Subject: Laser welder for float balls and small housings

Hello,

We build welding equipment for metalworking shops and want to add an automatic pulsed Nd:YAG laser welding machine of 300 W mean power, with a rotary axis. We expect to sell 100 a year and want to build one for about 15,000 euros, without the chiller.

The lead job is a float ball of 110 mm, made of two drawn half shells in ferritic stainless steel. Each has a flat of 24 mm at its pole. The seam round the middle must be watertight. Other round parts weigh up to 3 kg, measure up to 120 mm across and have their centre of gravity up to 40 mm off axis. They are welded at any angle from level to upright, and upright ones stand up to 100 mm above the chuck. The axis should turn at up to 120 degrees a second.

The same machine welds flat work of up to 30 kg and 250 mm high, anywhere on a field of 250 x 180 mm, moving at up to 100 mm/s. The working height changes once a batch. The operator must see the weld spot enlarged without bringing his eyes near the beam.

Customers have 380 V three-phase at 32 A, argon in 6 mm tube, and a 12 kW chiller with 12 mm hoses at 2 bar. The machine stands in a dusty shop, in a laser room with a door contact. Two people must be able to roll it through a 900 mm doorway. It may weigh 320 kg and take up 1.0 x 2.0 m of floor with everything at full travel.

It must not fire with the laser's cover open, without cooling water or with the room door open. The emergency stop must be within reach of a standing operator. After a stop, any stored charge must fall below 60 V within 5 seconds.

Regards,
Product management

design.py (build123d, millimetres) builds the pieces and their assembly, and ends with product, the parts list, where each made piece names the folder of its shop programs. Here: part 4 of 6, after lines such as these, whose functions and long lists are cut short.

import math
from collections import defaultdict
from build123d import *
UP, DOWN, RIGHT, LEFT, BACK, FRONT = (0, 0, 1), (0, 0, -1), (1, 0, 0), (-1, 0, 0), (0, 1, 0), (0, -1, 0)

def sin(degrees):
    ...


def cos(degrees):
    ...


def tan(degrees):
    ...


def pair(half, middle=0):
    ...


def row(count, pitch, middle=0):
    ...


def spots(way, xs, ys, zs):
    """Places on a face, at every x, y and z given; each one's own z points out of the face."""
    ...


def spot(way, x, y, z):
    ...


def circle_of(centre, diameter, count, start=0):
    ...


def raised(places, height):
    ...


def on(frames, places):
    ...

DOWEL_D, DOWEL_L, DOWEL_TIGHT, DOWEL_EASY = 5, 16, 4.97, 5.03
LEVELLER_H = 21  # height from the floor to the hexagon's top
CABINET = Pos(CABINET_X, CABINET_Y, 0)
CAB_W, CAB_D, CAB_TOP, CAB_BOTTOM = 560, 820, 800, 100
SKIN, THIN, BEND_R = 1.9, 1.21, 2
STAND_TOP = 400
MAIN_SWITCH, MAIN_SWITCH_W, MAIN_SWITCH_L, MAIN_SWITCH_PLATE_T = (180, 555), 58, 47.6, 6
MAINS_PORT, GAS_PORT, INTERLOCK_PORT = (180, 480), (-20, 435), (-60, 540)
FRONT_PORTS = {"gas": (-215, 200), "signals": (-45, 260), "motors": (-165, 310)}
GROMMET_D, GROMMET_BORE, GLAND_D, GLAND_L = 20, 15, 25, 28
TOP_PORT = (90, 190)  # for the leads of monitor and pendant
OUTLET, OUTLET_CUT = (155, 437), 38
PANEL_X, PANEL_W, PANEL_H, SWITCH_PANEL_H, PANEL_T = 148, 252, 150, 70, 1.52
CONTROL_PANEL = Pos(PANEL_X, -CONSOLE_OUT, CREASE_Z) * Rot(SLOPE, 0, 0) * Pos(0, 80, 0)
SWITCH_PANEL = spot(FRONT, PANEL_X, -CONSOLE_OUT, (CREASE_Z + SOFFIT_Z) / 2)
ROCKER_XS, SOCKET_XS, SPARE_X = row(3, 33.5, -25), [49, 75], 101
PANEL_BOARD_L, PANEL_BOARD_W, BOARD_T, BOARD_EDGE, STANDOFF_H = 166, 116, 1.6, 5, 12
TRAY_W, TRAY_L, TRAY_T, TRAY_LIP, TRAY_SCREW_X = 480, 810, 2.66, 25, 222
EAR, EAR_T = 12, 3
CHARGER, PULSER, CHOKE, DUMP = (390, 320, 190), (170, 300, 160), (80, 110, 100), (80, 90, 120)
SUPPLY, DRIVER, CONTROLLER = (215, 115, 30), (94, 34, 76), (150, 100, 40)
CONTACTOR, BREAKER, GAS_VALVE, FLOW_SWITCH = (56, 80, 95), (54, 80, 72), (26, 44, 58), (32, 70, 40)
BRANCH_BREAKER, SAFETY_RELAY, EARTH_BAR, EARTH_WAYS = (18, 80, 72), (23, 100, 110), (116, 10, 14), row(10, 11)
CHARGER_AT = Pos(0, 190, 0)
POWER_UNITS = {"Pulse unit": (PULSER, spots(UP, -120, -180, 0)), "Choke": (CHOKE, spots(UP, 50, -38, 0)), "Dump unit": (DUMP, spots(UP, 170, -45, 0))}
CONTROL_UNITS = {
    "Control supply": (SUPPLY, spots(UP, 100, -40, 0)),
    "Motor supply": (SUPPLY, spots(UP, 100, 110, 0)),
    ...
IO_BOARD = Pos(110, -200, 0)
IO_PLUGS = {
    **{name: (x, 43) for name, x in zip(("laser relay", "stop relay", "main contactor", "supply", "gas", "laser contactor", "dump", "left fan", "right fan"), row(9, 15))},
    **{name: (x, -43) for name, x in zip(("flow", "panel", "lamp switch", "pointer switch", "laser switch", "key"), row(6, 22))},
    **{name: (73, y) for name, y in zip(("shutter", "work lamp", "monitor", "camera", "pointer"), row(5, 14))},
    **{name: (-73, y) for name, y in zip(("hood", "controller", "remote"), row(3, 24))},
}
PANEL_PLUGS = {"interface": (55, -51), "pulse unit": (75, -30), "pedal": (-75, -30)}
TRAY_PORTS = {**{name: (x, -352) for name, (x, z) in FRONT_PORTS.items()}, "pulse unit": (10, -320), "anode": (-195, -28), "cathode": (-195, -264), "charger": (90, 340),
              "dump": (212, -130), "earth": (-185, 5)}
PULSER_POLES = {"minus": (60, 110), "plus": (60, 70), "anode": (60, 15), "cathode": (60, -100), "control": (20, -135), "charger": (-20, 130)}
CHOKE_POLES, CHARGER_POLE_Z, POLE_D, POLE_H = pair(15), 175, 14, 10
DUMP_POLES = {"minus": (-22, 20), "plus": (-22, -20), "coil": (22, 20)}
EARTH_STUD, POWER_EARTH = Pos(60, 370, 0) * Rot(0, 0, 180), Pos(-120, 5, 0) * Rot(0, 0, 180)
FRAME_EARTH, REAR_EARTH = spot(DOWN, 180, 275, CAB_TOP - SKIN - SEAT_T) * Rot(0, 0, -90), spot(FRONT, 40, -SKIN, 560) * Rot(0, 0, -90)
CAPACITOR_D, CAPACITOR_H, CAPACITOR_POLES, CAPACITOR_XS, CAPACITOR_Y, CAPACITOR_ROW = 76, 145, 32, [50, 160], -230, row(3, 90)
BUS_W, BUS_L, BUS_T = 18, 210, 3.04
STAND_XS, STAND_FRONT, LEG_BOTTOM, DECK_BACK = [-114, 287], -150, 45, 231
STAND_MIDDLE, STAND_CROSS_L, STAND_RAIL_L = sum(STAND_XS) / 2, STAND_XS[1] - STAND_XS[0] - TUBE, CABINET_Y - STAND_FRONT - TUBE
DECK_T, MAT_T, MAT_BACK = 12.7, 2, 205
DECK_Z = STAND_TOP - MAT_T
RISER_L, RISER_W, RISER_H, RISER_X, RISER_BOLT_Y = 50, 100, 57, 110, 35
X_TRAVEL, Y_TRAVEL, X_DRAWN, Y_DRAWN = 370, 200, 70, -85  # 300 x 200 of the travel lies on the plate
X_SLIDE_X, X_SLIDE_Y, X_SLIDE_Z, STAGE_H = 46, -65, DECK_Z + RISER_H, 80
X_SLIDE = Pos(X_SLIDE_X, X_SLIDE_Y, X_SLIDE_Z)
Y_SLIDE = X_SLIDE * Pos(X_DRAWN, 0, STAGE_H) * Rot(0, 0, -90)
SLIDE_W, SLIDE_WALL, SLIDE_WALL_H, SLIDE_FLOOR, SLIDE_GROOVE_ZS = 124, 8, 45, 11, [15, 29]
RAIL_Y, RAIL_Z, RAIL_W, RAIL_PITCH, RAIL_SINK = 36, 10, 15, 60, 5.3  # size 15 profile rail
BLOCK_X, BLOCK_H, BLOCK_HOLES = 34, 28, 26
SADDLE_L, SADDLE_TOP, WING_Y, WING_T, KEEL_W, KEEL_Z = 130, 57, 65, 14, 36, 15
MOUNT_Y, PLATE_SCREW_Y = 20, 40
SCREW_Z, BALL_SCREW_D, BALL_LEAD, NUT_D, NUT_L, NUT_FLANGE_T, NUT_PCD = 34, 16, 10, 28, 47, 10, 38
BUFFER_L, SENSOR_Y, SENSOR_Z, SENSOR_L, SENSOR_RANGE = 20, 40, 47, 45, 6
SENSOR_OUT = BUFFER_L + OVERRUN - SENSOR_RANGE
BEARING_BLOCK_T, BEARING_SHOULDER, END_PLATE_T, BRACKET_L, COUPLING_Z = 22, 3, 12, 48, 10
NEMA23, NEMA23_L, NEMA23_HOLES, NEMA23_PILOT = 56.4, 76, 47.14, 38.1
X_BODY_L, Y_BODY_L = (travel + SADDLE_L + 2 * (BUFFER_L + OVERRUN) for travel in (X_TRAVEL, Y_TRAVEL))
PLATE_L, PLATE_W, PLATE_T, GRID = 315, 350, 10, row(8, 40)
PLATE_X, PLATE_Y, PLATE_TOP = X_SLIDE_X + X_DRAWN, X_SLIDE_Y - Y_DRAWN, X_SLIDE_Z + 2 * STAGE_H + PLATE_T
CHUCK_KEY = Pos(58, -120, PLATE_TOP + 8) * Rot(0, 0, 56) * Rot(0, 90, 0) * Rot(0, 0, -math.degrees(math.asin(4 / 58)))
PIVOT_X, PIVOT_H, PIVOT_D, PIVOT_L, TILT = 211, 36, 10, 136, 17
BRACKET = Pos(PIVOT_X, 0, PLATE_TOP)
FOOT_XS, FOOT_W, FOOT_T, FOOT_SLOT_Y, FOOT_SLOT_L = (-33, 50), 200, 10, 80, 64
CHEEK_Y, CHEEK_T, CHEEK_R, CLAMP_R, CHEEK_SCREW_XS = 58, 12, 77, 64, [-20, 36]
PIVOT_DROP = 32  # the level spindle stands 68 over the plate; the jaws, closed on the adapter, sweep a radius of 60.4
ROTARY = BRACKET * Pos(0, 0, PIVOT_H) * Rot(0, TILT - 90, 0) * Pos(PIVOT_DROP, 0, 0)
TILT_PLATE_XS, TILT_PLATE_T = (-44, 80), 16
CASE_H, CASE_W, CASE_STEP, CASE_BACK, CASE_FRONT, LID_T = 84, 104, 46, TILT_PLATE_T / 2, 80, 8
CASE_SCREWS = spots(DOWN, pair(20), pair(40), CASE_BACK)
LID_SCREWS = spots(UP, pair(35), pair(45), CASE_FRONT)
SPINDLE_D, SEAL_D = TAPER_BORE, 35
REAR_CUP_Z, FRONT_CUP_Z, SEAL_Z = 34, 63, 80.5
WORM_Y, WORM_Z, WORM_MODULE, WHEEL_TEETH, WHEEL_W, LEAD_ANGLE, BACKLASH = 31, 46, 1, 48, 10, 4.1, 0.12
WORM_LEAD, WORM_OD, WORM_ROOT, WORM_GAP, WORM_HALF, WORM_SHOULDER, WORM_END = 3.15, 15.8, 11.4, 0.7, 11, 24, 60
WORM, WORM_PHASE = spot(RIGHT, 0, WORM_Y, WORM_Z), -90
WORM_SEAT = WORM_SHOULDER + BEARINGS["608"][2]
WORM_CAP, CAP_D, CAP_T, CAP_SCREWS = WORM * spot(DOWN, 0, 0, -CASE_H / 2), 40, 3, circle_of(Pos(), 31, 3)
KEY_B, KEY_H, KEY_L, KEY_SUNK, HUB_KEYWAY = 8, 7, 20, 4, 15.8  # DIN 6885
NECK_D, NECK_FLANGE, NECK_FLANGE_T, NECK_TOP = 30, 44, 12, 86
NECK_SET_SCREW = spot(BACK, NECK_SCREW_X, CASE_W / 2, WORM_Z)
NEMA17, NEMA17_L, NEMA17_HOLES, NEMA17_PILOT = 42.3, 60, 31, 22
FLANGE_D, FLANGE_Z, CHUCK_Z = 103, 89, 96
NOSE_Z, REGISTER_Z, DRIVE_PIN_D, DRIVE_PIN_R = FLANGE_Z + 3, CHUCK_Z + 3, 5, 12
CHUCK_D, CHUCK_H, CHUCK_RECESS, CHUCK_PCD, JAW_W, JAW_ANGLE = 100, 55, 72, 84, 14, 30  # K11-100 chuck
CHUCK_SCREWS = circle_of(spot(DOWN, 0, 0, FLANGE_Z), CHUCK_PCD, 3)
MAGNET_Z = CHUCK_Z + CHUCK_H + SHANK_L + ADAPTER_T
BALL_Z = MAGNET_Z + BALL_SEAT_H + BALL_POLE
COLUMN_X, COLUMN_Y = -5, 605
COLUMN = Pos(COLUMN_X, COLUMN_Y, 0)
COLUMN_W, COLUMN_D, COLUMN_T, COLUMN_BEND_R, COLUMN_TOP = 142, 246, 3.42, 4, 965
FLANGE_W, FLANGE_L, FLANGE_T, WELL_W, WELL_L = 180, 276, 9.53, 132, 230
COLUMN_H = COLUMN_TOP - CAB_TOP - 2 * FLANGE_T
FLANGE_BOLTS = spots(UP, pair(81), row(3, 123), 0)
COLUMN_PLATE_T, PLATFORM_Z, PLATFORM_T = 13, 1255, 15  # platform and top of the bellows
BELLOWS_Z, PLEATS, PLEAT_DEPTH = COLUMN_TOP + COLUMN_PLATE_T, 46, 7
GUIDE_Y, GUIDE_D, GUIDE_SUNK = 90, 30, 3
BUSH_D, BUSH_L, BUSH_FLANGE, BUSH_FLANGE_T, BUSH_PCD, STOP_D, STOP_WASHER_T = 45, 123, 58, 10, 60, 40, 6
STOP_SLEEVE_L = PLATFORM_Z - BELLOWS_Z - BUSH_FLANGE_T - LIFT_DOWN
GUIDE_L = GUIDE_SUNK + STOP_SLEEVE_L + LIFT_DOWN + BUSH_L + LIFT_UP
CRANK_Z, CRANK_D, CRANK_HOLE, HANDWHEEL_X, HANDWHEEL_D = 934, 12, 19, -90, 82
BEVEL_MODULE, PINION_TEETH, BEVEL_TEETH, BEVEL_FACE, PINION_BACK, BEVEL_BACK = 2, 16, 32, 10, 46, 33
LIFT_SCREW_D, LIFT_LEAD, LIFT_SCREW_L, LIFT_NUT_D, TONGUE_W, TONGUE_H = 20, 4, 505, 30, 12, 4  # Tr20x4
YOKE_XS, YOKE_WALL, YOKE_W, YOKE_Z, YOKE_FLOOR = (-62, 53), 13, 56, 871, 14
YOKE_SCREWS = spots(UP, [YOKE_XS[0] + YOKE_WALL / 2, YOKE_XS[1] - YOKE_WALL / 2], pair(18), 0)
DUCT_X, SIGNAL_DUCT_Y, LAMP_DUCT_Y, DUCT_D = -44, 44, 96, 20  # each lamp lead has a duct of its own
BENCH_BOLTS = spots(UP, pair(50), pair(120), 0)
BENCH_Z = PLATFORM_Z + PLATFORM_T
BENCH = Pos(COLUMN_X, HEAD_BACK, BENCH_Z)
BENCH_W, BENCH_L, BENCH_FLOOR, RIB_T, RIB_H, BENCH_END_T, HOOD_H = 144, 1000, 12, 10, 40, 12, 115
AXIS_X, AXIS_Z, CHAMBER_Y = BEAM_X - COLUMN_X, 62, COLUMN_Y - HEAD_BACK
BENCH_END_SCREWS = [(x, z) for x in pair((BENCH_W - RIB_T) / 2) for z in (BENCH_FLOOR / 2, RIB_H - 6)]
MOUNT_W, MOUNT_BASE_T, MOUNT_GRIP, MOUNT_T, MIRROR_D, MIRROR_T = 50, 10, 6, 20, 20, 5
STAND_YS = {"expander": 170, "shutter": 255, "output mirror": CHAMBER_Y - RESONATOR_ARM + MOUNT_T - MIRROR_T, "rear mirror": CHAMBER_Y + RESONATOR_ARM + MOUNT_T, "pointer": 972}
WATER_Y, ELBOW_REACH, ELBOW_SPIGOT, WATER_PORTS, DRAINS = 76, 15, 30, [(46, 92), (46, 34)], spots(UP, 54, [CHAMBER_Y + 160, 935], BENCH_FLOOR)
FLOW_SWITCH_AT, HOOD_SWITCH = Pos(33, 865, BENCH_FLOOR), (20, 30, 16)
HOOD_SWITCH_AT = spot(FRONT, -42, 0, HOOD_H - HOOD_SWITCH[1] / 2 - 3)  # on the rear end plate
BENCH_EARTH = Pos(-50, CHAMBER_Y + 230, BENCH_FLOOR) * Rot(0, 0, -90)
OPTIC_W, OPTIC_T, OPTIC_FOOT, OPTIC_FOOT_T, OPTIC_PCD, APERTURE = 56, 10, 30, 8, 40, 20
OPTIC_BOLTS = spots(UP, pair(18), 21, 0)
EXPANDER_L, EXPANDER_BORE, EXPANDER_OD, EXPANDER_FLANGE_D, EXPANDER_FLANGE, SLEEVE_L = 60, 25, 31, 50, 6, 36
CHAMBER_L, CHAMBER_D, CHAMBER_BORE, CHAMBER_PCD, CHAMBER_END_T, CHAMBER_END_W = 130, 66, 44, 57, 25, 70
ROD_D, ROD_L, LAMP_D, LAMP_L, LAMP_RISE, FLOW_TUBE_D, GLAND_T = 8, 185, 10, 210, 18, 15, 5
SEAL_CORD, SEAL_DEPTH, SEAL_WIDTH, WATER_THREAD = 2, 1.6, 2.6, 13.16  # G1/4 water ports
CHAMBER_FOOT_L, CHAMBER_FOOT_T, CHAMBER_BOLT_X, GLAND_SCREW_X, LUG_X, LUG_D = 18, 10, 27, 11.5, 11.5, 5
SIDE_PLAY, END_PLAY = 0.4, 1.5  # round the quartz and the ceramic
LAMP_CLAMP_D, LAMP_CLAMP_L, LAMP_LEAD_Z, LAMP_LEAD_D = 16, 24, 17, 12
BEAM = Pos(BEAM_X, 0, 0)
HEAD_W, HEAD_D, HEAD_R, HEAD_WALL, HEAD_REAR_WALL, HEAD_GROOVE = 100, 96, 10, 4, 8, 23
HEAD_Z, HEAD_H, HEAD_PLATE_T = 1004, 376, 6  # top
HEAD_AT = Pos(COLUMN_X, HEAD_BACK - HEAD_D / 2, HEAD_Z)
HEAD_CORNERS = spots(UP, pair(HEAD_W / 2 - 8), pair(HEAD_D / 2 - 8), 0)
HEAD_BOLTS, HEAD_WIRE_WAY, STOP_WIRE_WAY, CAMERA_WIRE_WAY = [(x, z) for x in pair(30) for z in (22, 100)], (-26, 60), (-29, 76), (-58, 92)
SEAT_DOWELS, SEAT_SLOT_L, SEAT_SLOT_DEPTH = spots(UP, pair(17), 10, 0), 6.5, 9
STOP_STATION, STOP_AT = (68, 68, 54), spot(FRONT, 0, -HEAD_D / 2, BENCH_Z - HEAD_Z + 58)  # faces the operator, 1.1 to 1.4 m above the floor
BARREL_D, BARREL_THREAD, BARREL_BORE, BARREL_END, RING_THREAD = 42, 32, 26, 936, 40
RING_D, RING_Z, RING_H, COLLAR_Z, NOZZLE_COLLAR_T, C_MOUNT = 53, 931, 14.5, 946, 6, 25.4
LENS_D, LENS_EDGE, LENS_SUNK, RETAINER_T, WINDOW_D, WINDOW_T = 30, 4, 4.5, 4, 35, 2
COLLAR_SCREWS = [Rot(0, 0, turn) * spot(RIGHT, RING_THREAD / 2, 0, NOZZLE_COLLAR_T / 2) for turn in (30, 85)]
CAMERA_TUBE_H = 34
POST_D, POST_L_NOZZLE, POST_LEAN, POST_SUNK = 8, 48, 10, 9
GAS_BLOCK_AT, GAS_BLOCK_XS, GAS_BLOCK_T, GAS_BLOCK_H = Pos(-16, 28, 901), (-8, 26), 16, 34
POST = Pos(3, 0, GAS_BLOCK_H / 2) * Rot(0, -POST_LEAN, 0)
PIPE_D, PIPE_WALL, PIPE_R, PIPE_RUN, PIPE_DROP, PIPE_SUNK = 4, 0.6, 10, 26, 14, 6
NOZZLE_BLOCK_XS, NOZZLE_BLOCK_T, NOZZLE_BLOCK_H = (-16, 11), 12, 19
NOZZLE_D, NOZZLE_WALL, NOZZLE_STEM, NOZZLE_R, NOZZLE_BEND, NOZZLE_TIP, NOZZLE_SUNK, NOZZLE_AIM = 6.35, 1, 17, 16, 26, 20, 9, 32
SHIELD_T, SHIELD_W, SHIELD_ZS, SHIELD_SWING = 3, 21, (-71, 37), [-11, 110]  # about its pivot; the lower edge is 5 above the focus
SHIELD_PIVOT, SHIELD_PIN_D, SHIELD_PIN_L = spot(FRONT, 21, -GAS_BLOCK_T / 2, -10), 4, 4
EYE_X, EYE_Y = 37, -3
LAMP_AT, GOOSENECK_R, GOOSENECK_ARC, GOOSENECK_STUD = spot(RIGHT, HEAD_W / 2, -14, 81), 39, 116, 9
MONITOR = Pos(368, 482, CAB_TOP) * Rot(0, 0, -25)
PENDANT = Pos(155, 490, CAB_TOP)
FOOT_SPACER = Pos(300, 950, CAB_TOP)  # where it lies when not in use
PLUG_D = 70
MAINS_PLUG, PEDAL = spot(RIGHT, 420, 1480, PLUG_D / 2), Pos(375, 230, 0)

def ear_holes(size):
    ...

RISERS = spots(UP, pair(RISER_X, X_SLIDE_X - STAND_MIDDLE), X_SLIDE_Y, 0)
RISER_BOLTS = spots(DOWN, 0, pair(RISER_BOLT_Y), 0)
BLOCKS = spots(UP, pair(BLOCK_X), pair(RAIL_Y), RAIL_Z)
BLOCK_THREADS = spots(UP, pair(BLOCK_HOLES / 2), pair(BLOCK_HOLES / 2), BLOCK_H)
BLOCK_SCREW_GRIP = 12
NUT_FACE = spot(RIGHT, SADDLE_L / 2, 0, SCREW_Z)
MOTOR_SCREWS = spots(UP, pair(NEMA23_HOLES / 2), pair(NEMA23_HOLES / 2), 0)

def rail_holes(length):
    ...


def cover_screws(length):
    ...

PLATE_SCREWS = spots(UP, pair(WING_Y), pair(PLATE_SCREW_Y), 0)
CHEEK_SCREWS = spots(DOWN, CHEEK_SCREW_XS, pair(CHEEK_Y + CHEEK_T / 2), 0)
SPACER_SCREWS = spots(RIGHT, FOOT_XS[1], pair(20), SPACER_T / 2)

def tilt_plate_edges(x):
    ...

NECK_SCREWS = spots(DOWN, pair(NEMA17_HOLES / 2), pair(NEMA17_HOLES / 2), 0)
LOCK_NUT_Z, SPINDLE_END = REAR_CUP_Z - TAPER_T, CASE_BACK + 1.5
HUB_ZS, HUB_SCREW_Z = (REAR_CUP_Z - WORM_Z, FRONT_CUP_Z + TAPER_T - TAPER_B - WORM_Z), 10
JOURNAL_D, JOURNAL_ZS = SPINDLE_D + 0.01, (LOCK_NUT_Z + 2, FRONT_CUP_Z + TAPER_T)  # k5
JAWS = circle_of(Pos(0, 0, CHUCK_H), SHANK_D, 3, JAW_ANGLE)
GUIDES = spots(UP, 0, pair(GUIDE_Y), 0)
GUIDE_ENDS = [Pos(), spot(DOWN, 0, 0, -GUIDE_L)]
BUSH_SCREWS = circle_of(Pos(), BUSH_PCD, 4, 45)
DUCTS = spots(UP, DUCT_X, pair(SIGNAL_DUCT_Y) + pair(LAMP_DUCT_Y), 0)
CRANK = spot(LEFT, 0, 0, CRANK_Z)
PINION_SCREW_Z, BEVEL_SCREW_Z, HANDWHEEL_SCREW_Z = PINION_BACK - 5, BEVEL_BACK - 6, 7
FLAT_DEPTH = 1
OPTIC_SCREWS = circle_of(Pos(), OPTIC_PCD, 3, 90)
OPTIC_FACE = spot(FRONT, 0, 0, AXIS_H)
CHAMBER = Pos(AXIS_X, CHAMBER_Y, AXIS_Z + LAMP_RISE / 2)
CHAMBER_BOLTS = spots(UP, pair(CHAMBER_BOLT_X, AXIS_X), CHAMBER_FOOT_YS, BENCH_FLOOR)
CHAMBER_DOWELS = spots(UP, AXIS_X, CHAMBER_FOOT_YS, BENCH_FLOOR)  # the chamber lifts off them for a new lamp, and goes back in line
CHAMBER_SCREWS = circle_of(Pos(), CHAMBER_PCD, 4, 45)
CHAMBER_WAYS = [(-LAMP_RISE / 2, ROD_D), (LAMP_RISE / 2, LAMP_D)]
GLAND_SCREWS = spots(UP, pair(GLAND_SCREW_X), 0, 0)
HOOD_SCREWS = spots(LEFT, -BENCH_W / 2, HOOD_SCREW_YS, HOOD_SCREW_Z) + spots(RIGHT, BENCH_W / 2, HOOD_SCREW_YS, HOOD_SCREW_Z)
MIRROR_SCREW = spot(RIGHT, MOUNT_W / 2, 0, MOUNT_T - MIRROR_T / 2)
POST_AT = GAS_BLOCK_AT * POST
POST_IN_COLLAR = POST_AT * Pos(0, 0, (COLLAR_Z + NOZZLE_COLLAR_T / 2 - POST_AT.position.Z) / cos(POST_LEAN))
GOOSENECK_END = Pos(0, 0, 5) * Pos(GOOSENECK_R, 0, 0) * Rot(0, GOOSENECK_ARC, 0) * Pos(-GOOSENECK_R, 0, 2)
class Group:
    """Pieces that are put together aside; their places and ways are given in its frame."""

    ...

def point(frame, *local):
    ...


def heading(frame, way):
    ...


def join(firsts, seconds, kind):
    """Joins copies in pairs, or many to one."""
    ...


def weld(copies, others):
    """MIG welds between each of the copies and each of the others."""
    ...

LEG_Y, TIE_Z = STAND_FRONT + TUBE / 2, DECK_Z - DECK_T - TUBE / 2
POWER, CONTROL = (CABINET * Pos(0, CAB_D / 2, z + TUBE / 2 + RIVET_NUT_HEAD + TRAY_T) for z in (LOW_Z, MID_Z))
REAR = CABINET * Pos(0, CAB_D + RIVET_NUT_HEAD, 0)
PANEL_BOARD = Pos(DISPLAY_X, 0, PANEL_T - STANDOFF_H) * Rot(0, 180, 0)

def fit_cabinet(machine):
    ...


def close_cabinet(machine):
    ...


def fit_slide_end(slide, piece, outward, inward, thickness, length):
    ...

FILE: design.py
def fit_slide(machine, axis, frame, length, mount, drawn, fixed, moving):
    g, turning = Group(f"{axis} slide", frame, fixed), f"{axis} screw"
    g.steps = machine.steps
    g.put(f"{axis} body")
    g.put("Screw M5x16", spots(UP, pair(mount), pair(MOUNT_Y), SLIDE_FLOOR / 2))
    for y in pair(RAIL_Y):
        g.put(f"{axis} rail", Pos(0, y, RAIL_Z))
        g.put("Screw M4x16", spots(UP, rail_holes(length), y, RAIL_Z + RAIL_W - RAIL_SINK))
        for x in pair(BLOCK_X, drawn):
            g.put(f"{axis} rail block", Pos(x, y, RAIL_Z), RIGHT, length, moving)
    saddle = Group(f"{axis} saddle", frame * Pos(drawn, 0, 0), moving)
    saddle.put("Saddle")
    shoulder = -length / 2 - BEARING_SHOULDER
    screw = saddle.put(f"{axis} ball screw", spot(RIGHT, shoulder - drawn, 0, SCREW_Z), travel=length, body=turning)
    saddle.put(f"{axis} ball nut", NUT_FACE, together=True)
    saddle.put("Screw M5x20", raised(circle_of(NUT_FACE, NUT_PCD, 4, 45), NUT_FLANGE_T))
    g.take(saddle)
    g.put("Screw M4x16", raised(on(on(Pos(drawn, 0, 0), BLOCKS), BLOCK_THREADS), BLOCK_SCREW_GRIP), body=moving)
    fit_slide_end(g, "Bearing block", LEFT, RIGHT, BEARING_BLOCK_T, length)
    for k in (0, 1):  # pressed on against an anvil at the screw's far end, which is still bare
        g.bearing("7001", spot(LEFT, shoulder - 8 * k, 0, SCREW_Z), screw, turning, fixed, 50)
    g.put("Slide shim", spot(LEFT, shoulder - 16, 0, SCREW_Z), travel=50)
    g.put("Lock nut M12x1", spot(LEFT, shoulder - 16, 0, SCREW_Z), body=turning)
    g.bearing("6000", spot(RIGHT, length / 2, 0, SCREW_Z), screw, turning, fixed)  # the anvil is now at the screw's driven end
    fit_slide_end(g, "End plate", RIGHT, LEFT, END_PLATE_T, length)
    face = spot(LEFT, -length / 2 - BEARING_BLOCK_T, 0, SCREW_Z)
    g.put("Motor bracket", face)
    coupling = g.put("Slide coupling", face * Pos(0, 0, COUPLING_Z), travel=50, body=turning)
    g.put("Slide motor", face * Pos(0, 0, BRACKET_L))
    join(g.put("Slide motor shaft", face * Pos(0, 0, BRACKET_L), body=turning, together=True) + screw, coupling, "clamp")
    g.put("Screw M5x65", raised(on(face, MOTOR_SCREWS), BRACKET_L + 5), travel=140)
    g.put(f"{axis} cover")
    g.put("Button screw M3x6", cover_screws(length))


def build_spindle():
    spindle = Group("spindle", ROTARY, "spindle")
    shaft = spindle.put("Spindle")
    join(spindle.put("Drive pin", Pos(0, DRIVE_PIN_R, NOSE_Z - 8)), shaft, "press")
    seal = spindle.put("Spindle seal", Pos(0, 0, SEAL_Z), DOWN, 90, "headstock")
    join(spindle.put("Bearing cone", Pos(0, 0, FRONT_CUP_Z), DOWN, 80), shaft, "press")
    g = Group("spindle and cover", ROTARY, "headstock")
    cover = g.put("Bearing cover")
    join(g.put("Bearing cup", Pos(0, 0, FRONT_CUP_Z)) + seal, cover, "press")
    g.take(spindle)
    g.put("Wheel key", spot(RIGHT, SPINDLE_D / 2 - KEY_SUNK, 0, WORM_Z), travel=10, body="spindle")
    g.put("Worm wheel", Pos(0, 0, WORM_Z), DOWN, 70, "spindle")
    g.put("Set screw M5x8", spot(BACK, 0, JOURNAL_D / 2 + 8, WORM_Z + HUB_SCREW_Z), body="spindle")
    return g


def build_chuck():
    g = Group("chuck", ROTARY, "spindle")
    g.put("Back plate")
    g.put("Chuck", Pos(0, 0, CHUCK_Z))
    g.put("Jaw", raised(JAWS, CHUCK_Z), together=True)
    g.put("Countersunk screw M8x20", CHUCK_SCREWS)
    return g


def build_rotary():
    g = Group("rotary unit", ROTARY, "headstock")
    housing = g.put("Gear housing")
    rear = Group("rear bearing", ROTARY, "headstock")
    join(rear.put("Bearing sleeve"), rear.put("Bearing cup", spot(DOWN, 0, 0, REAR_CUP_Z)), "press")
    g.take(rear, DOWN)
    g.take(build_spindle())
    g.put("Screw M5x16", raised(LID_SCREWS, LID_T), travel=25)
    join(g.put("Bearing cone", spot(DOWN, 0, 0, REAR_CUP_Z), body="spindle"), ["Spindle-1"], "press")
    g.put("Lock nut M25x1.5", spot(DOWN, 0, 0, LOCK_NUT_Z), body="spindle")
    worm = g.put("Worm", WORM * Rot(0, 0, WORM_PHASE), travel=85, body="worm")
    g.steps[-1].update(lead=WORM_LEAD, at=point(ROTARY * WORM, 0, 0, 0))
    for end in (spot(DOWN, 0, 0, -WORM_SHOULDER), Pos(0, 0, WORM_SHOULDER)):
        join(g.bearing("608", WORM * end, worm, "worm", "headstock", 50), housing, "press")
    g.put("Worm shim", WORM * spot(DOWN, 0, 0, -WORM_SEAT))
    g.put("Worm cap", WORM_CAP)
    g.put("Button screw M3x10", raised(on(WORM_CAP, CAP_SCREWS), CAP_T))
    drive = Group("rotary drive", ROTARY * WORM, "headstock")
    drive.put("Rotary motor", Pos(0, 0, NECK_TOP))
    drive.put("Rotary motor cap", Pos(0, 0, NECK_TOP), together=True)
    shaft = drive.put("Rotary motor shaft", Pos(0, 0, NECK_TOP), body="worm", together=True)
    join(shaft + worm, drive.put("Worm coupling", Pos(0, 0, WORM_END - 9), DOWN, body="worm"), "clamp")
    drive.put("Motor neck", way=DOWN, travel=60)
    drive.put("Screw M3x12", on(Pos(0, 0, NECK_TOP - NECK_FLANGE_T + 4), NECK_SCREWS))
    g.take(drive, RIGHT)
    g.put("Set screw M5x12", raised([NECK_SET_SCREW], -0.02))
    g.take(build_chuck())
    g.put("Screw M10x20", Pos(0, 0, REGISTER_Z), travel=100, body="spindle")
    g.put("Tilt plate", way=DOWN)
    g.put("Screw M6x20", raised(CASE_SCREWS, TILT_PLATE_T - 6.5))
    g.put("Pivot shaft", spot(BACK, -PIVOT_DROP, -PIVOT_L / 2, 0), travel=PIVOT_L)
    g.put("Set screw M5x6", spot(LEFT, -PIVOT_DROP - PIVOT_D / 2 - 6, 0, 0))
    bracket = Group("rotary unit", BRACKET, "table")
    bracket.steps = g.steps
    for way in (FRONT, BACK):
        bracket.put("Cheek", spot(FRONT, 0, way[1] * (CHEEK_Y + CHEEK_T / 2), PIVOT_H), way)
    bracket.put("Foot", way=DOWN)
    bracket.put("Screw M6x16", raised(CHEEK_SCREWS, -6.5))
    clamps = raised(tilt_plate_edges(CLAMP_R - PIVOT_DROP), CHEEK_T)
    g.put("Washer M8", clamps)
    g.put("Clamp screw", raised(clamps, 1.6))
    return g


def build_table(machine):
    for side, foot in zip(("left", "right"), spots(UP, STAND_XS, LEG_Y, LEVELLER_H)):
        g = Group(f"{side} foot", foot)
        g.put("Levelling foot stud")
        g.put("Levelling foot base", together=True)
        g.put("Nut M8", spot(DOWN, 0, 0, LEG_BOTTOM - LEVELLER_H), UP)
        machine.take(g, DOWN, 20)
    join(machine.put("Tube cap", spots(UP, STAND_XS, LEG_Y, STAND_TOP)), ["Stand leg-1", "Stand leg-2"], "press")
    join(machine.put("Mat", Pos(STAND_MIDDLE, 0, DECK_Z)), ["Deck-1"], "glue")
    risers = on(Pos(STAND_MIDDLE, 0, DECK_Z), RISERS)
    machine.put("Riser", risers)
    machine.put("Screw M8x25", raised(on(risers, RISER_BOLTS), DECK_T))
    fit_slide(machine, "X", X_SLIDE, X_BODY_L, RISER_X, X_DRAWN, "frame", "cross slide")
    fit_slide(machine, "Y", Y_SLIDE, Y_BODY_L, WING_Y, Y_DRAWN, "cross slide", "table")
    top = Pos(PLATE_X, PLATE_Y, PLATE_TOP)
    plate = machine.put("Work plate", top, body="table")
    machine.put("Countersunk screw M5x20", on(top, PLATE_SCREWS), body="table")
    machine.take(build_rotary())
    slots = spots(UP, PLATE_X + GRID[6], pair(FOOT_SLOT_Y), PLATE_TOP + FOOT_T)
    machine.put("Washer M6", slots, travel=25, body="table")
    machine.put("Screw M6x20", raised(slots, 1.6), travel=25, body="table")
    join(machine.put("Chuck key", CHUCK_KEY, UP, body="table"), plate, "rests")
    adapter = machine.put("Ball adapter", ROTARY * Pos(0, 0, CHUCK_Z + CHUCK_H), body="spindle")
    join([f"Jaw-{k}" for k in (1, 2, 3)], adapter, "clamp")  # the scroll presses the jaws onto the shank
    magnet = machine.put("Ring magnet", ROTARY * Pos(0, 0, MAGNET_Z), body="spindle")
    join(magnet, adapter, "glue")
    ball = Group("ball", ROTARY * Pos(0, 0, BALL_Z), "spindle")
    inner = ball.put("Ball half", Rot(180, 0, 0))
    join(ball.put("Ball half"), inner, "weld")  # tacked before the seam is run
    join(inner, magnet, "magnet")
    machine.take(ball, heading(ROTARY, UP), 30)


def build_column(machine):
    tube = Group("column weldment", COLUMN * Pos(0, 0, CAB_TOP))
    foot = tube.put("Foot flange")
    halves = [tube.put("Column half", Pos(0, 0, FLANGE_T) * Rot(0, 0, turn), way)[0] for turn, way in ((0, BACK), (180, FRONT))]
    weld(halves[:1], halves[1:])
    weld(halves, foot + tube.put("Top flange", Pos(0, 0, FLANGE_T + COLUMN_H)))
    downward = spot(DOWN, 0, 0, CRANK_Z) * Rot(0, 0, 90 + 180 / BEVEL_TEETH)
    gear = Group("lift gear", COLUMN)
    yoke = gear.put("Gear yoke", Pos(0, 0, COLUMN_TOP))
    join(gear.put("Crank bush", [spot(LEFT, YOKE_XS[0], 0, CRANK_Z), spot(RIGHT, YOKE_XS[0] + YOKE_WALL, 0, CRANK_Z)], travel=20), yoke, "press")
    gear.put("Thrust bearing housing washer", Pos(0, 0, YOKE_Z + YOKE_FLOOR), travel=90)
    gear.put("Thrust bearing balls", Pos(0, 0, YOKE_Z + YOKE_FLOOR), body="lift nut", together=True)
    pressed = Group("lift nut with washer", COLUMN, "lift nut")  # the bearing comes apart, so the press's force stays off its balls
    nut = pressed.put("Lift nut", downward)
    join(pressed.put("Thrust bearing shaft washer", Pos(0, 0, YOKE_Z + YOKE_FLOOR), DOWN), nut, "press")
    gear.take(pressed, UP, 110)
    join(gear.put("Circlip", spot(DOWN, 0, 0, YOKE_Z - 0.15), body="lift nut"), nut, "snap")
    gear.put("Bevel wheel", downward, UP, 80, "lift nut")
    gear.put("Set screw M5x10", downward * spot(RIGHT, LIFT_NUT_D / 2 - FLAT_DEPTH + 10, 0, BEVEL_SCREW_Z), body="lift nut")
    gear.put("Bevel pinion", CRANK, UP, 60, "crank")
    gear.put("Column plate", Pos(0, 0, BELLOWS_Z))
    gear.put("Screw M6x16", raised(YOKE_SCREWS, BELLOWS_Z - 6.5))
    gear.put("Ball bush", raised(GUIDES, BELLOWS_Z), travel=BUSH_L)
    gear.put("Screw M6x20", raised(on(GUIDES, BUSH_SCREWS), BELLOWS_Z + BUSH_FLANGE_T))
    join(gear.put("Duct bush", raised(DUCTS, BELLOWS_Z)), ["Column plate-1"], "press")
    top = Group("platform", COLUMN * Pos(0, 0, PLATFORM_Z), "bench")
    platform = top.put("Platform", Pos(0, 0, PLATFORM_T))
    top.put("Guide rod", raised(GUIDES, GUIDE_SUNK), DOWN)
    top.put("Countersunk screw M10x30", raised(GUIDES, PLATFORM_T))
    top.put("Stop sleeve", raised(GUIDES, -STOP_SLEEVE_L), DOWN, GUIDE_L)
    top.put("Set screw M5x8", on(GUIDES, spots(RIGHT, GUIDE_D / 2 + 8, 0, -STOP_SLEEVE_L / 2)))
    g = Group("column", COLUMN)
    g.steps = machine.steps
    g.take(tube)
    g.put("Washer M8", raised(FLANGE_BOLTS, CAB_TOP + FLANGE_T))
    g.put("Screw M8x25", raised(FLANGE_BOLTS, CAB_TOP + FLANGE_T + 1.6))
    g.take(gear, UP, 130)
    g.put("Screw M6x16", raised(FLANGE_BOLTS, BELLOWS_Z - 6.5))
    g.put("Crank shaft", CRANK, travel=70, body="crank")
    flat = CRANK_D / 2 - FLAT_DEPTH
    g.put("Set screw M5x8", CRANK * spot(RIGHT, flat + 8, 0, PINION_SCREW_Z), travel=60, body="crank")
    g.put("Handwheel", CRANK * Pos(0, 0, -HANDWHEEL_X), body="crank")
    g.put("Set screw M5x8", CRANK * spot(RIGHT, flat + 8, 0, HANDWHEEL_SCREW_Z - HANDWHEEL_X), travel=12, body="crank")
    join(halves, g.put("Hole plug", spot(RIGHT, COLUMN_W / 2, 0, CRANK_Z)), "snap")
    g.put("Lift screw", Pos(0, 0, PLATFORM_Z), travel=240, body="bench")
    join(["Column plate-1"] + platform, g.put("Bellows", Pos(0, 0, BELLOWS_Z), travel=120), "glue")  # stuck-on hook-and-loop tape, which opens
    g.take(top, UP, GUIDE_L + 10)
    g.put("Countersunk screw M6x20", Pos(0, 0, BENCH_Z), body="bench")
    ends = on(raised(GUIDES, PLATFORM_Z + GUIDE_SUNK), GUIDE_ENDS[1:])
    g.put("Stop washer", ends, body="bench")
    g.put("Screw M10x20", raised(ends, STOP_WASHER_T), body="bench")


CHAMBER_ENDS = [CHAMBER * Rot(0, 0, turn) * spot(FRONT, 0, -CHAMBER_L / 2, 0) for turn in (0, 180)]
WATER_ELBOWS = [CHAMBER * spot(RIGHT, CHAMBER_END_W / 2, y, 0) * Rot(0, 0, turn) for y, turn in zip(pair(WATER_Y), (-70, -90))]
WATER_IN, WATER_OUT = (BENCH * elbow * spot(LEFT, -ELBOW_SPIGOT, 0, ELBOW_REACH) for elbow in WATER_ELBOWS)
BENCH_REAR = BENCH * Pos(0, BENCH_END_T + BENCH_L, 0)


def build_chamber():
    g, along = Group("pump chamber", BENCH, "bench"), CHAMBER * Rot(90, 0, 0)
    g.put("Chamber body", along)
    g.put("Reflector", along, travel=CHAMBER_L)
    g.put("Flow tube", [along * Pos(0, y, (END_PLAY - CHAMBER_L) / 2) for y, d in CHAMBER_WAYS], travel=CHAMBER_L + 10)
    g.put("Body seal", raised(CHAMBER_ENDS, -SEAL_DEPTH / 2))
    g.put("Front chamber end", CHAMBER_ENDS[0])
    g.put("Rear chamber end", CHAMBER_ENDS[1])
    g.put("Screw M4x30", raised(on(CHAMBER_ENDS, CHAMBER_SCREWS), CHAMBER_END_T))
    for (y, d), piece, use in zip(CHAMBER_WAYS, ("Laser rod", "Flash lamp"), ("Rod", "Lamp")):
        mouths = on(CHAMBER_ENDS, [Pos(0, y, CHAMBER_END_T)])
        g.put(piece, along * Pos(0, y, -ROD_L / 2 if d == ROD_D else 0), travel=240)
        g.put(f"{use} seal", raised(mouths, -SEAL_WIDTH / 2))
        g.put(f"{use} gland", mouths)
        g.put("Screw M3x12", raised(on(mouths, GLAND_SCREWS), GLAND_T))
    clamps = on(CHAMBER_ENDS, [Pos(0, LAMP_RISE / 2, (LAMP_L - CHAMBER_L) / 2 + 2)])
    g.put("Lamp clamp", clamps)
    g.put("Set screw M3x5", on(clamps, spots(BACK, 0, 7.5, 6)))
    g.put("Water elbow", WATER_ELBOWS)
    return g


NOZZLE_BLOCK_AT = GAS_BLOCK_AT * Pos(0, PIPE_SUNK - GAS_BLOCK_T / 2 - PIPE_RUN - PIPE_R, PIPE_SUNK - PIPE_R - PIPE_DROP)
NOZZLE_AT = NOZZLE_BLOCK_AT * Rot(0, 0, NOZZLE_AIM) * spot(DOWN, 0, 0, NOZZLE_SUNK - NOZZLE_BLOCK_H)
GAS_INLET = GAS_BLOCK_AT * spot(LEFT, GAS_BLOCK_XS[0], 1.5, 0)
GAS_ELBOW = GAS_INLET * Pos(0, 0, -0.1) * Rot(0, 0, 142)


def build_nozzle():
    g = Group("nozzle holder", BEAM, "bench")
    blocks = g.put("Gas block", GAS_BLOCK_AT)
    pipe = g.put("Gas pipe", GAS_BLOCK_AT * spot(FRONT, 0, PIPE_SUNK - GAS_BLOCK_T / 2, 0) * Rot(0, 0, -90))
    join(blocks + g.put("Nozzle block", NOZZLE_BLOCK_AT, DOWN), pipe, "solder")  # silver-brazed by torch
    g.put("Nozzle", NOZZLE_AT)
    g.put("Nozzle screw", NOZZLE_BLOCK_AT * spot(LEFT, -NOZZLE_D / 2 - 14, 0, NOZZLE_SUNK / 2 - NOZZLE_BLOCK_H))
    g.put("Gas elbow stud", GAS_INLET)
    g.put("Gas elbow", GAS_ELBOW, together=True)
    g.put("Gas elbow collar", GAS_ELBOW, together=True)
    pivot = GAS_BLOCK_AT * SHIELD_PIVOT
    g.put("Glare shield", pivot, travel=8, body="shield")
    g.put("Friction washer", raised([pivot], SHIELD_T), travel=8)
    g.put("Shield screw", pivot, travel=15)
    return g


LAMP_ROOT = HEAD_AT * LAMP_AT
CAMERA_Z = HEAD_Z + HEAD_H + HEAD_PLATE_T + CAMERA_TUBE_H


def fit_head(bench):
    bend = Group("bending mirror", BEAM * Pos(0, 0, BENCH_Z + AXIS_Z), "bench")
    wedge = bend.put("Mirror seat")
    join(bend.put("Bending mirror", Rot(45, 0, 0)), wedge, "glue")
    shell, back = Group("head housing", body="bench"), BENCH * spot(BACK, AXIS_X, 0, AXIS_Z) * Rot(0, 0, 180)
    housing = shell.put("Head housing", HEAD_AT)
    shell.take(bend)
    join(shell.put("Dowel", raised(on(back, SEAT_DOWELS), -DOWEL_L)), housing, "press")
    shell.put("Screw M4x16", on(back, OPTIC_SCREWS))
    g = Group("head", body="bench")
    g.steps = bench.steps
    g.take(shell, FRONT)
    g.put("Screw M5x20", [BENCH * spot(BACK, x, BENCH_END_T, z) for x, z in HEAD_BOLTS])
    bushes = [BENCH * spot(BACK, x, -HEAD_REAR_WALL, z) for x, z in (HEAD_WIRE_WAY, STOP_WIRE_WAY, CAMERA_WIRE_WAY)]
    join(g.put("Cable bush", bushes), ["Bench front-1"], "press")
    g.put("Stop station", HEAD_AT * STOP_AT)
    g.put("Stop button", raised([HEAD_AT * STOP_AT], STOP_STATION[2]), together=True)
    g.put("Screw M4x10", raised(on(HEAD_AT * STOP_AT, ear_holes(STOP_STATION)), EAR_T))
    g.put("Gooseneck", LAMP_ROOT)
    g.put("Lamp head", LAMP_ROOT * GOOSENECK_END, together=True)
    g.put("Lamp lens", LAMP_ROOT * GOOSENECK_END * Pos(0, 0, 49), together=True)
    g.put("Nut M8x1", LAMP_ROOT * spot(DOWN, 0, 0, -HEAD_WALL), travel=15)
    g.put("Head plate", HEAD_AT * Pos(0, 0, -HEAD_PLATE_T), DOWN)
    g.put("Head plate", HEAD_AT * Pos(0, 0, HEAD_H))
    g.put("Button screw M4x16", raised(on([HEAD_AT * Rot(180, 0, 0), HEAD_AT * Pos(0, 0, HEAD_H)], HEAD_CORNERS), HEAD_PLATE_T))
    view = Group("camera", BEAM * Pos(0, 0, CAMERA_Z - CAMERA_TUBE_H), "bench")
    tube = view.put("Camera tube")
    join(view.put("Camera lens", Pos(0, 0, -1), DOWN) + view.put("Blocking filter", Pos(0, 0, -3), DOWN), tube, "glue")
    view.put("Camera", Pos(0, 0, CAMERA_TUBE_H))
    g.take(view)
    g.frame = BEAM
    g.put("Lens barrel", Pos(0, 0, HEAD_Z - HEAD_PLATE_T), DOWN)
    collar = Group("nozzle collar", BEAM, "bench")
    collar.put("Nozzle collar", Pos(0, 0, COLLAR_Z))
    collar.put("Nozzle post", POST_AT * Pos(0, 0, -POST_SUNK), travel=60)
    collar.put("Set screw M3x5", POST_IN_COLLAR * spot(BACK, 0, POST_D / 2 + 5, 0))
    collar.put("Swivel eye", Pos(EYE_X, EYE_Y, COLLAR_Z), DOWN)
    collar.put("Eye screw", Pos(EYE_X, EYE_Y, COLLAR_Z + NOZZLE_COLLAR_T))
    g.take(collar, DOWN)
    g.put("Set screw M3x5", on(Pos(0, 0, COLLAR_Z), raised(COLLAR_SCREWS, 5)))
    lens, glass = BARREL_END + LENS_SUNK, BARREL_END - WINDOW_T
    for piece, z in (("Focus lens", lens), ("Lens retainer", lens - RETAINER_T), ("Cover glass", glass), ("Glass cushion", glass - SEAL_DEPTH / 2), ("Lens ring", RING_Z)):
        g.put(piece, Pos(0, 0, z), DOWN, 14)
    g.take(build_nozzle(), heading(POST, DOWN), 30)
    g.put("Set screw M3x5", POST_AT * spot(BACK, 0, POST_D / 2 + 5, -POST_SUNK / 2))


def build_bench():
    g = Group("laser", BENCH, "bench")
    bench = g.put("Bench")
    g.put("Cable gland", on(on(Pos(0, CHAMBER_Y, BENCH_FLOOR), DUCTS), [Rot(0, 0, 90)]))  # they carry the hanging leads and keep spilt water out of the column
    join(g.put("Dowel", raised(CHAMBER_DOWELS, -DOWEL_L / 2)), bench, "press")
    g.put("Flow switch", FLOW_SWITCH_AT)
    g.put("Screw M4x10", raised(on(FLOW_SWITCH_AT, ear_holes(FLOW_SWITCH)), EAR_T))
    g.take(build_chamber())
    g.put("Washer M5", raised(CHAMBER_BOLTS, CHAMBER_FOOT_T), travel=15)
    g.put("Screw M5x20", raised(CHAMBER_BOLTS, CHAMBER_FOOT_T + 1))
    g.earth(BENCH_EARTH, 10)
    for use, y in STAND_YS.items():
        mount = Group(use, BENCH * Pos(AXIS_X, y, BENCH_FLOOR), "bench")
        screws = on(OPTIC_FACE, OPTIC_SCREWS)
        mount.put("Optic stand")
        if use == "expander":
            tube = Group("expander tube", mount.frame * OPTIC_FACE, "bench")
            barrel = tube.put("Expander tube")
            join(tube.put("Diverging lens", Pos(0, 0, 1), DOWN), barrel, "glue")
            sleeve = tube.put("Expander sleeve", Pos(0, 0, EXPANDER_L + 12 - SLEEVE_L))
            join(tube.put("Collimating lens", Pos(0, 0, EXPANDER_L + 12 - MIRROR_T)), sleeve, "glue")
            tube.put("Set screw M3x5", spot(RIGHT, EXPANDER_BORE / 2 + 4.97, 0, EXPANDER_L - 8))
            mount.take(tube, FRONT)
            mount.put("Screw M4x16", raised(screws, EXPANDER_FLANGE), travel=90)
        elif use == "shutter":
            mount.put("Shutter", OPTIC_FACE)
            mount.put("Screw M4x25", raised(screws, 16))
        else:
            mount.put("Mirror mount", OPTIC_FACE)
            mount.put("Screw M4x16", raised(screws, MOUNT_GRIP))
            mount.put(use.capitalize(), OPTIC_FACE * Pos(0, 0, MOUNT_T - MIRROR_T))
            mount.put("Mirror screw", OPTIC_FACE * MIRROR_SCREW * Pos(0, 0, (MIRROR_D - MOUNT_W) / 2 + 16))
        g.take(mount)
        g.put("Screw M5x16", on(Pos(AXIS_X, y, BENCH_FLOOR + OPTIC_FOOT_T), OPTIC_BOLTS))
    rear = Group("bench rear", BENCH_REAR, "bench")
    rear.put("Bench rear")
    rear.put("Water union", [spot(BACK, x, BENCH_END_T, z) for x, z in WATER_PORTS])
    rear.put("Hood switch", HOOD_SWITCH_AT)
    rear.put("Screw M4x10", raised(on(HOOD_SWITCH_AT, ear_holes(HOOD_SWITCH)), EAR_T))
    g.take(rear, BACK)
    g.put("Bench front", way=FRONT)
    for way, y in ((FRONT, 4.5), (BACK, BENCH_L + 2 * BENCH_END_T)):
        g.put("Screw M4x20", [spot(way, x, y, z) for x, z in BENCH_END_SCREWS])
    fit_head(g)
    return g


def build_machine():
    machine = Group("machine")
    fit_cabinet(machine)
    build_table(machine)
    build_column(machine)
    machine.take(build_bench(), UP, 300)
    machine.put("Screw M6x25", on(COLUMN * Pos(0, 0, BENCH_Z + BENCH_FLOOR), BENCH_BOLTS), body="bench")
    machine.put("Hood", BENCH, travel=HOOD_H, body="bench")
    machine.put("Button screw M4x8", on(BENCH, raised(HOOD_SCREWS, THIN)), body="bench")  # on bare spots, which earth the hood
    close_cabinet(machine)
    monitor = machine.put("Monitor", MONITOR)
    machine.put("Monitor screen", MONITOR, together=True)
    join(monitor + machine.put("Pendant", PENDANT) + machine.put("Foot spacer", FOOT_SPACER), ["Top cover-1"], "rests")
    machine.put("Screw M6x40", on(FOOT_SPACER, SPACER_SCREWS), travel=50)  # only for use with the spacer
    machine.put("Mains plug", MAINS_PLUG, UP)
    machine.put("Pedal base", PEDAL)
    machine.put("Pedal tread", PEDAL, together=True)
    return machine.steps


# ---------------------------------------------------------------- Cables and hoses; inside the covers

# Leads end in crimped lugs, ferrules or keyed plugs, and are tied to the frame where their loops begin; none of these is drawn
TUBE_BLUE, BLACK, GREY, RED, BROWN, YELLOW, NEUTRAL, EARTH, HOSE = (f"{colour} plastic" for colour in ("#3a8ee6", "black", "grey", "#8c2a22", "brown", "#d2b23c", "blue", "#8db600", "white"))
TRAY_Z, LOOP_TOP, LOOP_END = CONTROL.position.Z, 350, 300
MAIN, LASER = 0, 1  # of the two contactors, and of their safety relays


def route(frame, *corners):
    return [(frame * Pos(*corner)).position for corner in corners]


def free(*corners):
    return route(Location(), *corners)


def stub(place, length):
    return route(place, (0, 0, 0), (0, 0, length))


def into(place, length):
    return stub(place, length)[::-1]


def bridge(frame, start, height, *rest):
    """Straight up or down from start, level past any (x, y) between, and straight up or down to the end."""
    return route(frame, start, *[(*corner[:2], height) for corner in (start, *rest)], rest[-1])


def cable(d, finish, fixed, body=None, moving=(), radius=None):
    """Runs from corner to corner in round bends; it hangs free between its fixed and its moving stretch."""
    through = []
    for carrier, corners in (("frame", fixed), (body, moving))[:2 if body else 1]:
        legs = [b - a for a, b in zip(corners, corners[1:])]
        wanted = [0, *[(radius or 5 * d) * tan(a.get_angle(b) / 2) for a, b in zip(legs, legs[1:])], 0]
        share = [1, *[min(1, leg.length / (a + b + 1e-9)) for leg, a, b in zip(legs, wanted, wanted[1:])], 1]
        taken = [length * min(a, b) for length, a, b in zip(wanted, share, share[1:])]
        for start, leg, first, last in zip(corners, legs, taken, taken[1:]):
            along = [first, leg.length - last] if leg.length - last - first > 1 else [first if last else leg.length]
            through += [[carrier, [round(v, 2) for v in start + leg.normalized() * s], [round(v, 4) for v in leg.normalized()]] for s in along]
    return {"d": d, "finish": finish, "through": through}


def terminal(unit, x, y, z, copy=0):
    return point((CONTROL_UNITS | POWER_UNITS)[unit][1][copy], x, y, z)


def io_plug(name):
    return point(IO_BOARD, *IO_PLUGS[name], STANDOFF_H - TRAY_T + BOARD_T)


def panel_plug(name):
    return CABINET * CONTROL_PANEL * PANEL_BOARD * Pos(*PANEL_PLUGS[name], BOARD_T)


def supply_pole(unit, k, aside=0):
    return terminal(unit, 8 - SUPPLY[0] / 2 + aside, row(9, 9.5)[k], SUPPLY[2] - 10)


def switch_pole(unit, k, side, aside=0, copy=0):
    size = CONTROL_UNITS[unit][0]
    return terminal(unit, row(3, 17)[k] + aside, side * (size[1] / 2 - 9), size[2] - 25, copy)


def relay_pole(copy, side, aside):
    return terminal("Safety relay", aside, side * (SAFETY_RELAY[1] / 2 - 9), SAFETY_RELAY[2] - 20, copy)


def branch_pole(copy, side, aside):
    return terminal("Branch breaker", aside, side * (BRANCH_BREAKER[1] / 2 - 9), BRANCH_BREAKER[2] - 20, copy)

def earth_way(name):
    ways = ("power tray", "bench", "socket", "control supply", "motor supply", "frame", "rear wall", "cord", "charger", "control tray")
    return terminal("Earth bar", EARTH_WAYS[ways.index(name)], 0, EARTH_BAR[2] - 8)


def charger_inlet(k):
    x, y = TRAY_PORTS["charger"]
    return x + 3.4 * cos(180 + 90 * k), y + 3.4 * sin(180 + 90 * k), POWER.position.Z + CHARGER[2] + POLE_H - TRAY_Z


def to_tag(place):
    return route(place, (45, 0, 3.3), (10, 0, 3.3))


def controller_pole(k, side):
    return terminal("Motion controller", row(12, 11)[k], side * (CONTROLLER[1] / 2 - 7), CONTROLLER[2] - 19)


def driver_pole(k, x):
    return terminal("Stepper driver", x, 0, DRIVER[2], k)


def pulser_pole(name):
    return terminal("Pulse unit", *PULSER_POLES[name], PULSER[2] + POLE_H)


def rear_port(port, x=0, z=0):
    return REAR * spot(FRONT, port[0] + x, 0, port[1] + z)


def to_table(start, height, port, x=0, y=0):
    """From the control tray down through its grommet, and out through the front wall; x and y are the place in the bundle."""
    across, depth, level = TRAY_PORTS[port][0] + x, TRAY_PORTS[port][1] + y, FRONT_PORTS[port][1] - y - TRAY_Z
    return bridge(CONTROL, start, height, (across, depth, level)) + route(CONTROL, (across, -CAB_D / 2 - GLAND_L - 30, level))


def to_top(start, height, x, y, rise):
    return bridge(CONTROL, start, height, (TOP_PORT[0] + x, TOP_PORT[1] - CAB_D / 2 + y, CAB_TOP - TRAY_Z + rise))


def up_duct(duct_y, top, x=0, y=0):
    """Rises from a hanging loop through the column and its gland into the bench; x and y are the place in the bundle."""
    x, y = DUCT_X + x, CHAMBER_Y + duct_y + y
    return route(BENCH, (x, y, LOOP_END + TRAY_Z - BENCH_Z), (x, y, top))


def to_bench(d, finish, start, side, angle, height, rest):
    """A thin lead: over to its loop, up the front or rear signal duct, and along the bench's left edge, past the lamp's lead."""
    x, y = 4.8 * cos(angle), 4.8 * sin(angle)
    across, depth = -80 - 3 * x, COLUMN_Y - CONTROL.position.Y + side * SIGNAL_DUCT_Y + y
    level = LOOP_TOP + (angle - 180) / 12
    fixed = start + free((start[-1].X, start[-1].Y, TRAY_Z + level)) + route(CONTROL, (across, depth, level), (across, depth, LOOP_END))
    lane = route(BENCH, *[(-60, CHAMBER_Y + side * along, height) for along in (LAMP_DUCT_Y - 10, LAMP_DUCT_Y + 50)])
    return cable(d, finish, fixed, "bench", up_duct(side * SIGNAL_DUCT_Y, height, x, y) + lane + rest, 3.5 * d)


def mains_wiring():
    cores = [rear_port(MAINS_PORT, 5.7 * cos(a), 5.7 * sin(a)) for a in (162, 90, 18, 234, 306)]
    yield cable(16, BLACK, stub(rear_port(MAINS_PORT), -120) + free((300, 1400, 150), (250, 1480, PLUG_D / 2)) + route(MAINS_PLUG, (0, 0, 0)))
    for k, finish in enumerate((BROWN, BLACK, GREY)):
        pole = rear_port(MAIN_SWITCH, row(3, 17)[k])
        yield cable(4.5, finish, stub(cores[k], 38) + into(pole * spot(FRONT, 0, -MAIN_SWITCH_W / 2, 38), 16))
        yield cable(4.5, finish, stub(pole * Pos(0, 0, SKIN + MAIN_SWITCH_L), 55) + into(CONTROL * Pos(switch_pole("Breaker", k, 1)), 42))
        yield cable(4.5, finish, bridge(CONTROL, switch_pole("Breaker", k, -1, -1.5), 140 + 8 * k, switch_pole("Contactor", 2 - k, -1, 0, MAIN)))
        yield cable(4.5, finish, bridge(CONTROL, switch_pole("Contactor", k, 1, 1.5, MAIN), 112 + 7 * k, switch_pole("Contactor", k, -1, 0, LASER)))
        yield cable(4.5, finish, bridge(CONTROL, switch_pole("Contactor", k, 1, 0, LASER), 110, charger_inlet(k)))
    yield cable(4.5, EARTH, stub(cores[3], 52) + into(CONTROL * Pos(earth_way("cord")), 66))
    yield cable(2.5, BROWN, bridge(CONTROL, switch_pole("Breaker", 2, -1, 2.4), 70, branch_pole(1, -1, 6)))
    yield cable(2.5, BROWN, bridge(CONTROL, branch_pole(1, 1, 6), 90, (140, 35), supply_pole("Control supply", 8)))
    yield cable(2.5, NEUTRAL, stub(cores[4], 35) + route(CONTROL, (232, 330, 80), (232, 230, 80)) + into(CONTROL * Pos(branch_pole(1, -1, -7.5)), 28))
    yield cable(2.5, NEUTRAL, bridge(CONTROL, branch_pole(1, 1, -6), 70, (150, 25), supply_pole("Control supply", 7)))
    yield cable(2.5, BROWN, bridge(CONTROL, switch_pole("Contactor", 0, 1, -2.4, MAIN), 133, branch_pole(0, -1, 6)))
    yield cable(2.5, BROWN, bridge(CONTROL, branch_pole(0, 1, 6), 76, supply_pole("Motor supply", 8)))
    yield cable(2.5, NEUTRAL, bridge(CONTROL, branch_pole(1, -1, -4.8), 98, branch_pole(0, -1, -6)))
    yield cable(2.5, NEUTRAL, bridge(CONTROL, branch_pole(0, 1, -6), 70, supply_pole("Motor supply", 7)))
    for finish, start, x in ((BROWN, supply_pole("Control supply", 8, -2.6), -7), (NEUTRAL, supply_pole("Control supply", 7, -2.6), 7)):
        yield cable(2.5, finish, stub(CONTROL * Pos(start), 32) + to_outlet(x))


def to_outlet(x):
    return route(CONTROL, (190 + x, -110, 52), (190 + x, -280, 52)) + into(CABINET * spot(BACK, OUTLET[0] + x, 20, OUTLET[1]), 50)


def earth_wiring():
    def rising(name, height):
        return stub(CONTROL * Pos(earth_way(name)), height)

    below = (*TRAY_PORTS["earth"], POWER.position.Z + 3.3 - TRAY_Z)
    yield cable(4.5, EARTH, bridge(CONTROL, earth_way("power tray"), 40, (-184, 330), below) + to_tag(POWER * POWER_EARTH)[1:])
    yield cable(4.5, EARTH, rising("control tray", 50) + route(CONTROL, (15, 370, 56)) + to_tag(CONTROL * EARTH_STUD))
    yield cable(4.5, EARTH, rising("frame", 200) + route(CONTROL, (180, 0, 378)) + to_tag(CABINET * FRAME_EARTH))
    yield cable(4.5, EARTH, rising("rear wall", 90) + to_tag(REAR * REAR_EARTH))
    yield cable(4.5, EARTH, bridge(CONTROL, earth_way("charger"), 64, charger_inlet(3)))
    for unit, x in (("Control supply", -32), ("Motor supply", -26)):
        yield cable(2.5, EARTH, bridge(CONTROL, earth_way(unit.lower()), 82, (x - 20, 325), (x - 20, 200), (x, 150), supply_pole(unit, 6)))
    yield cable(2.5, EARTH, rising("socket", 82) + route(CONTROL, (-56, 325, 88), (-56, 200, 88), (120, -60, 60)) + to_outlet(0))
    yield to_bench(4.5, EARTH, route(CONTROL, earth_way("bench")), 1, 135, 58, to_tag(BENCH * BENCH_EARTH))


def lamp_wiring():
    bank_top = CAPACITOR_H + BUS_T + 5
    middle, last = (CAPACITOR_Y + y for y in CAPACITOR_ROW[1:])
    face = CHARGER_AT.position.Y - CHARGER[1] / 2 - POLE_H
    for aside, pole, finish, height in zip(pair(CAPACITOR_POLES / 2), ("minus", "plus"), (BLACK, RED), (198, 209)):
        near, far = (x + aside for x in CAPACITOR_XS)
        yield cable(5, finish, route(POWER, (near, face, CHARGER_POLE_Z), (near, last, CHARGER_POLE_Z), (near, last, bank_top)))
        yield cable(4, finish, bridge(POWER, (far, last, bank_top), height - 25, terminal("Dump unit", *DUMP_POLES[pole], DUMP[2] + POLE_H)))
        for x, lug in ((near, -3), (far, 3)):
            yield cable(8, finish, bridge(POWER, (x, middle, bank_top), height, point(Pos(pulser_pole(pole)), lug, lug, 0)), radius=26)
    coil = POWER * Pos(terminal("Dump unit", *DUMP_POLES["coil"], DUMP[2] + POLE_H))
    yield cable(4, GREY, bridge(CONTROL, io_plug("dump"), 70, (*TRAY_PORTS["dump"], -35)) + into(coil, 30))
    choke_in, choke_out = (terminal("Choke", 0, y, CHOKE[2] + POLE_H) for y in CHOKE_POLES)
    yield cable(LAMP_LEAD_D, RED, bridge(POWER, pulser_pole("anode"), 222, choke_in))
    yield cable(5, GREY, bridge(POWER, pulser_pole("charger"), 225, point(CHARGER_AT, -140, -130, CHARGER[2])))
    yield cable(5, GREY, bridge(POWER, pulser_pole("control"), 195, (*TRAY_PORTS["pulse unit"], 440)) + into(panel_plug("pulse unit"), 60))
    for side, start, port, finish, loop in ((1, choke_out, "anode", RED, (-248, -108)), (-1, pulser_pole("cathode"), "cathode", BLACK, (-258, -312))):
        level, clamp_y = AXIS_Z + LAMP_RISE, CHAMBER_Y + side * (LAMP_L / 2 + 2 + LAMP_LEAD_Z)
        fixed = bridge(POWER, start, 207, (*TRAY_PORTS[port], 0))[:-1] + route(CONTROL, (*TRAY_PORTS[port], LOOP_TOP), (*loop, LOOP_TOP), (*loop, LOOP_END))
        moving = up_duct(side * LAMP_DUCT_Y, level) + route(BENCH, (AXIS_X - LAMP_CLAMP_D / 2, clamp_y, level))
        yield cable(LAMP_LEAD_D, finish, fixed, "bench", moving, 3 * LAMP_LEAD_D + 1)


def motion_wiring():
    for k in range(3):
        yield cable(5, RED, bridge(CONTROL, supply_pole("Motor supply", k), 104, driver_pole(k, 32)))
        yield cable(4, GREY, bridge(CONTROL, controller_pole(4 - 2 * k, 1), 100, driver_pole(k, -22 - 7 * k)))
    x_motor, y_motor = (slide * spot(DOWN, 12 - length / 2 - BEARING_BLOCK_T - BRACKET_L - NEMA23_L, 0, SCREW_Z - NEMA23 / 2) for slide, length in ((X_SLIDE, X_BODY_L), (Y_SLIDE, Y_BODY_L)))
    yield cable(6, GREY, to_table(driver_pole(0, 8), 115, "motors", -3.4) + free((-85, 385, 345), (-108, 330, 345), (-108, X_SLIDE_Y, 355)) + into(x_motor, 110))
    yield cable(6, GREY, to_table(driver_pole(1, 20), 130, "motors", 3.4) + free((-72, 375, 325), (-72, 335, 290)), "cross slide", into(y_motor, 25))
    socket = CABINET * SWITCH_PANEL * Pos(SOCKET_XS[0], 0, PANEL_T)
    yield cable(5, BLACK, stub(CONTROL * Pos(driver_pole(2, 12)), 70) + route(CONTROL, (-20, -280, 128)) + into(socket * spot(DOWN, 0, 0, -10), 110))
    slack = free((350, 225, 615), (345, 235, 470), (320, 300, 470), (305, 240, 635), (283, 205, 660))
    yield cable(5, BLACK, stub(socket * Pos(0, 0, 34), 30) + slack, "headstock", free((225, 120, 722)) + into(ROTARY * WORM * spot(BACK, 0, NEMA17 / 2, NECK_TOP + 4), 9))
    for k, (slide, length) in enumerate([(X_SLIDE, X_BODY_L)] * 2 + [(Y_SLIDE, Y_BODY_L)] * 2):
        way = RIGHT if k % 2 else LEFT
        switch = into(slide * spot(way, way[0] * (length / 2 - SENSOR_OUT + SENSOR_L + 3), SENSOR_Y, SENSOR_Z), 20)
        lead = to_table(controller_pole(5 + k, -1), 75 - 5 * k, "signals", 5.4 * cos(210 - 40 * k), 5.4 * sin(210 - 40 * k))
        end = switch[0]
        if slide is X_SLIDE:
            yield cable(3, BLACK, lead + free((110 + 30 * k, 260, 280), (end.X, end.Y, 280)) + switch)
        else:
            side = end.X + 24 + 4 * (k % 2)
            yield cable(3, BLACK, lead + free((20 + 50 * k, 375, 225)), "cross slide", free((side, 240 + 10 * k, 520), (side, 240 + 10 * k, 560), (side, end.Y, 575)) + switch)
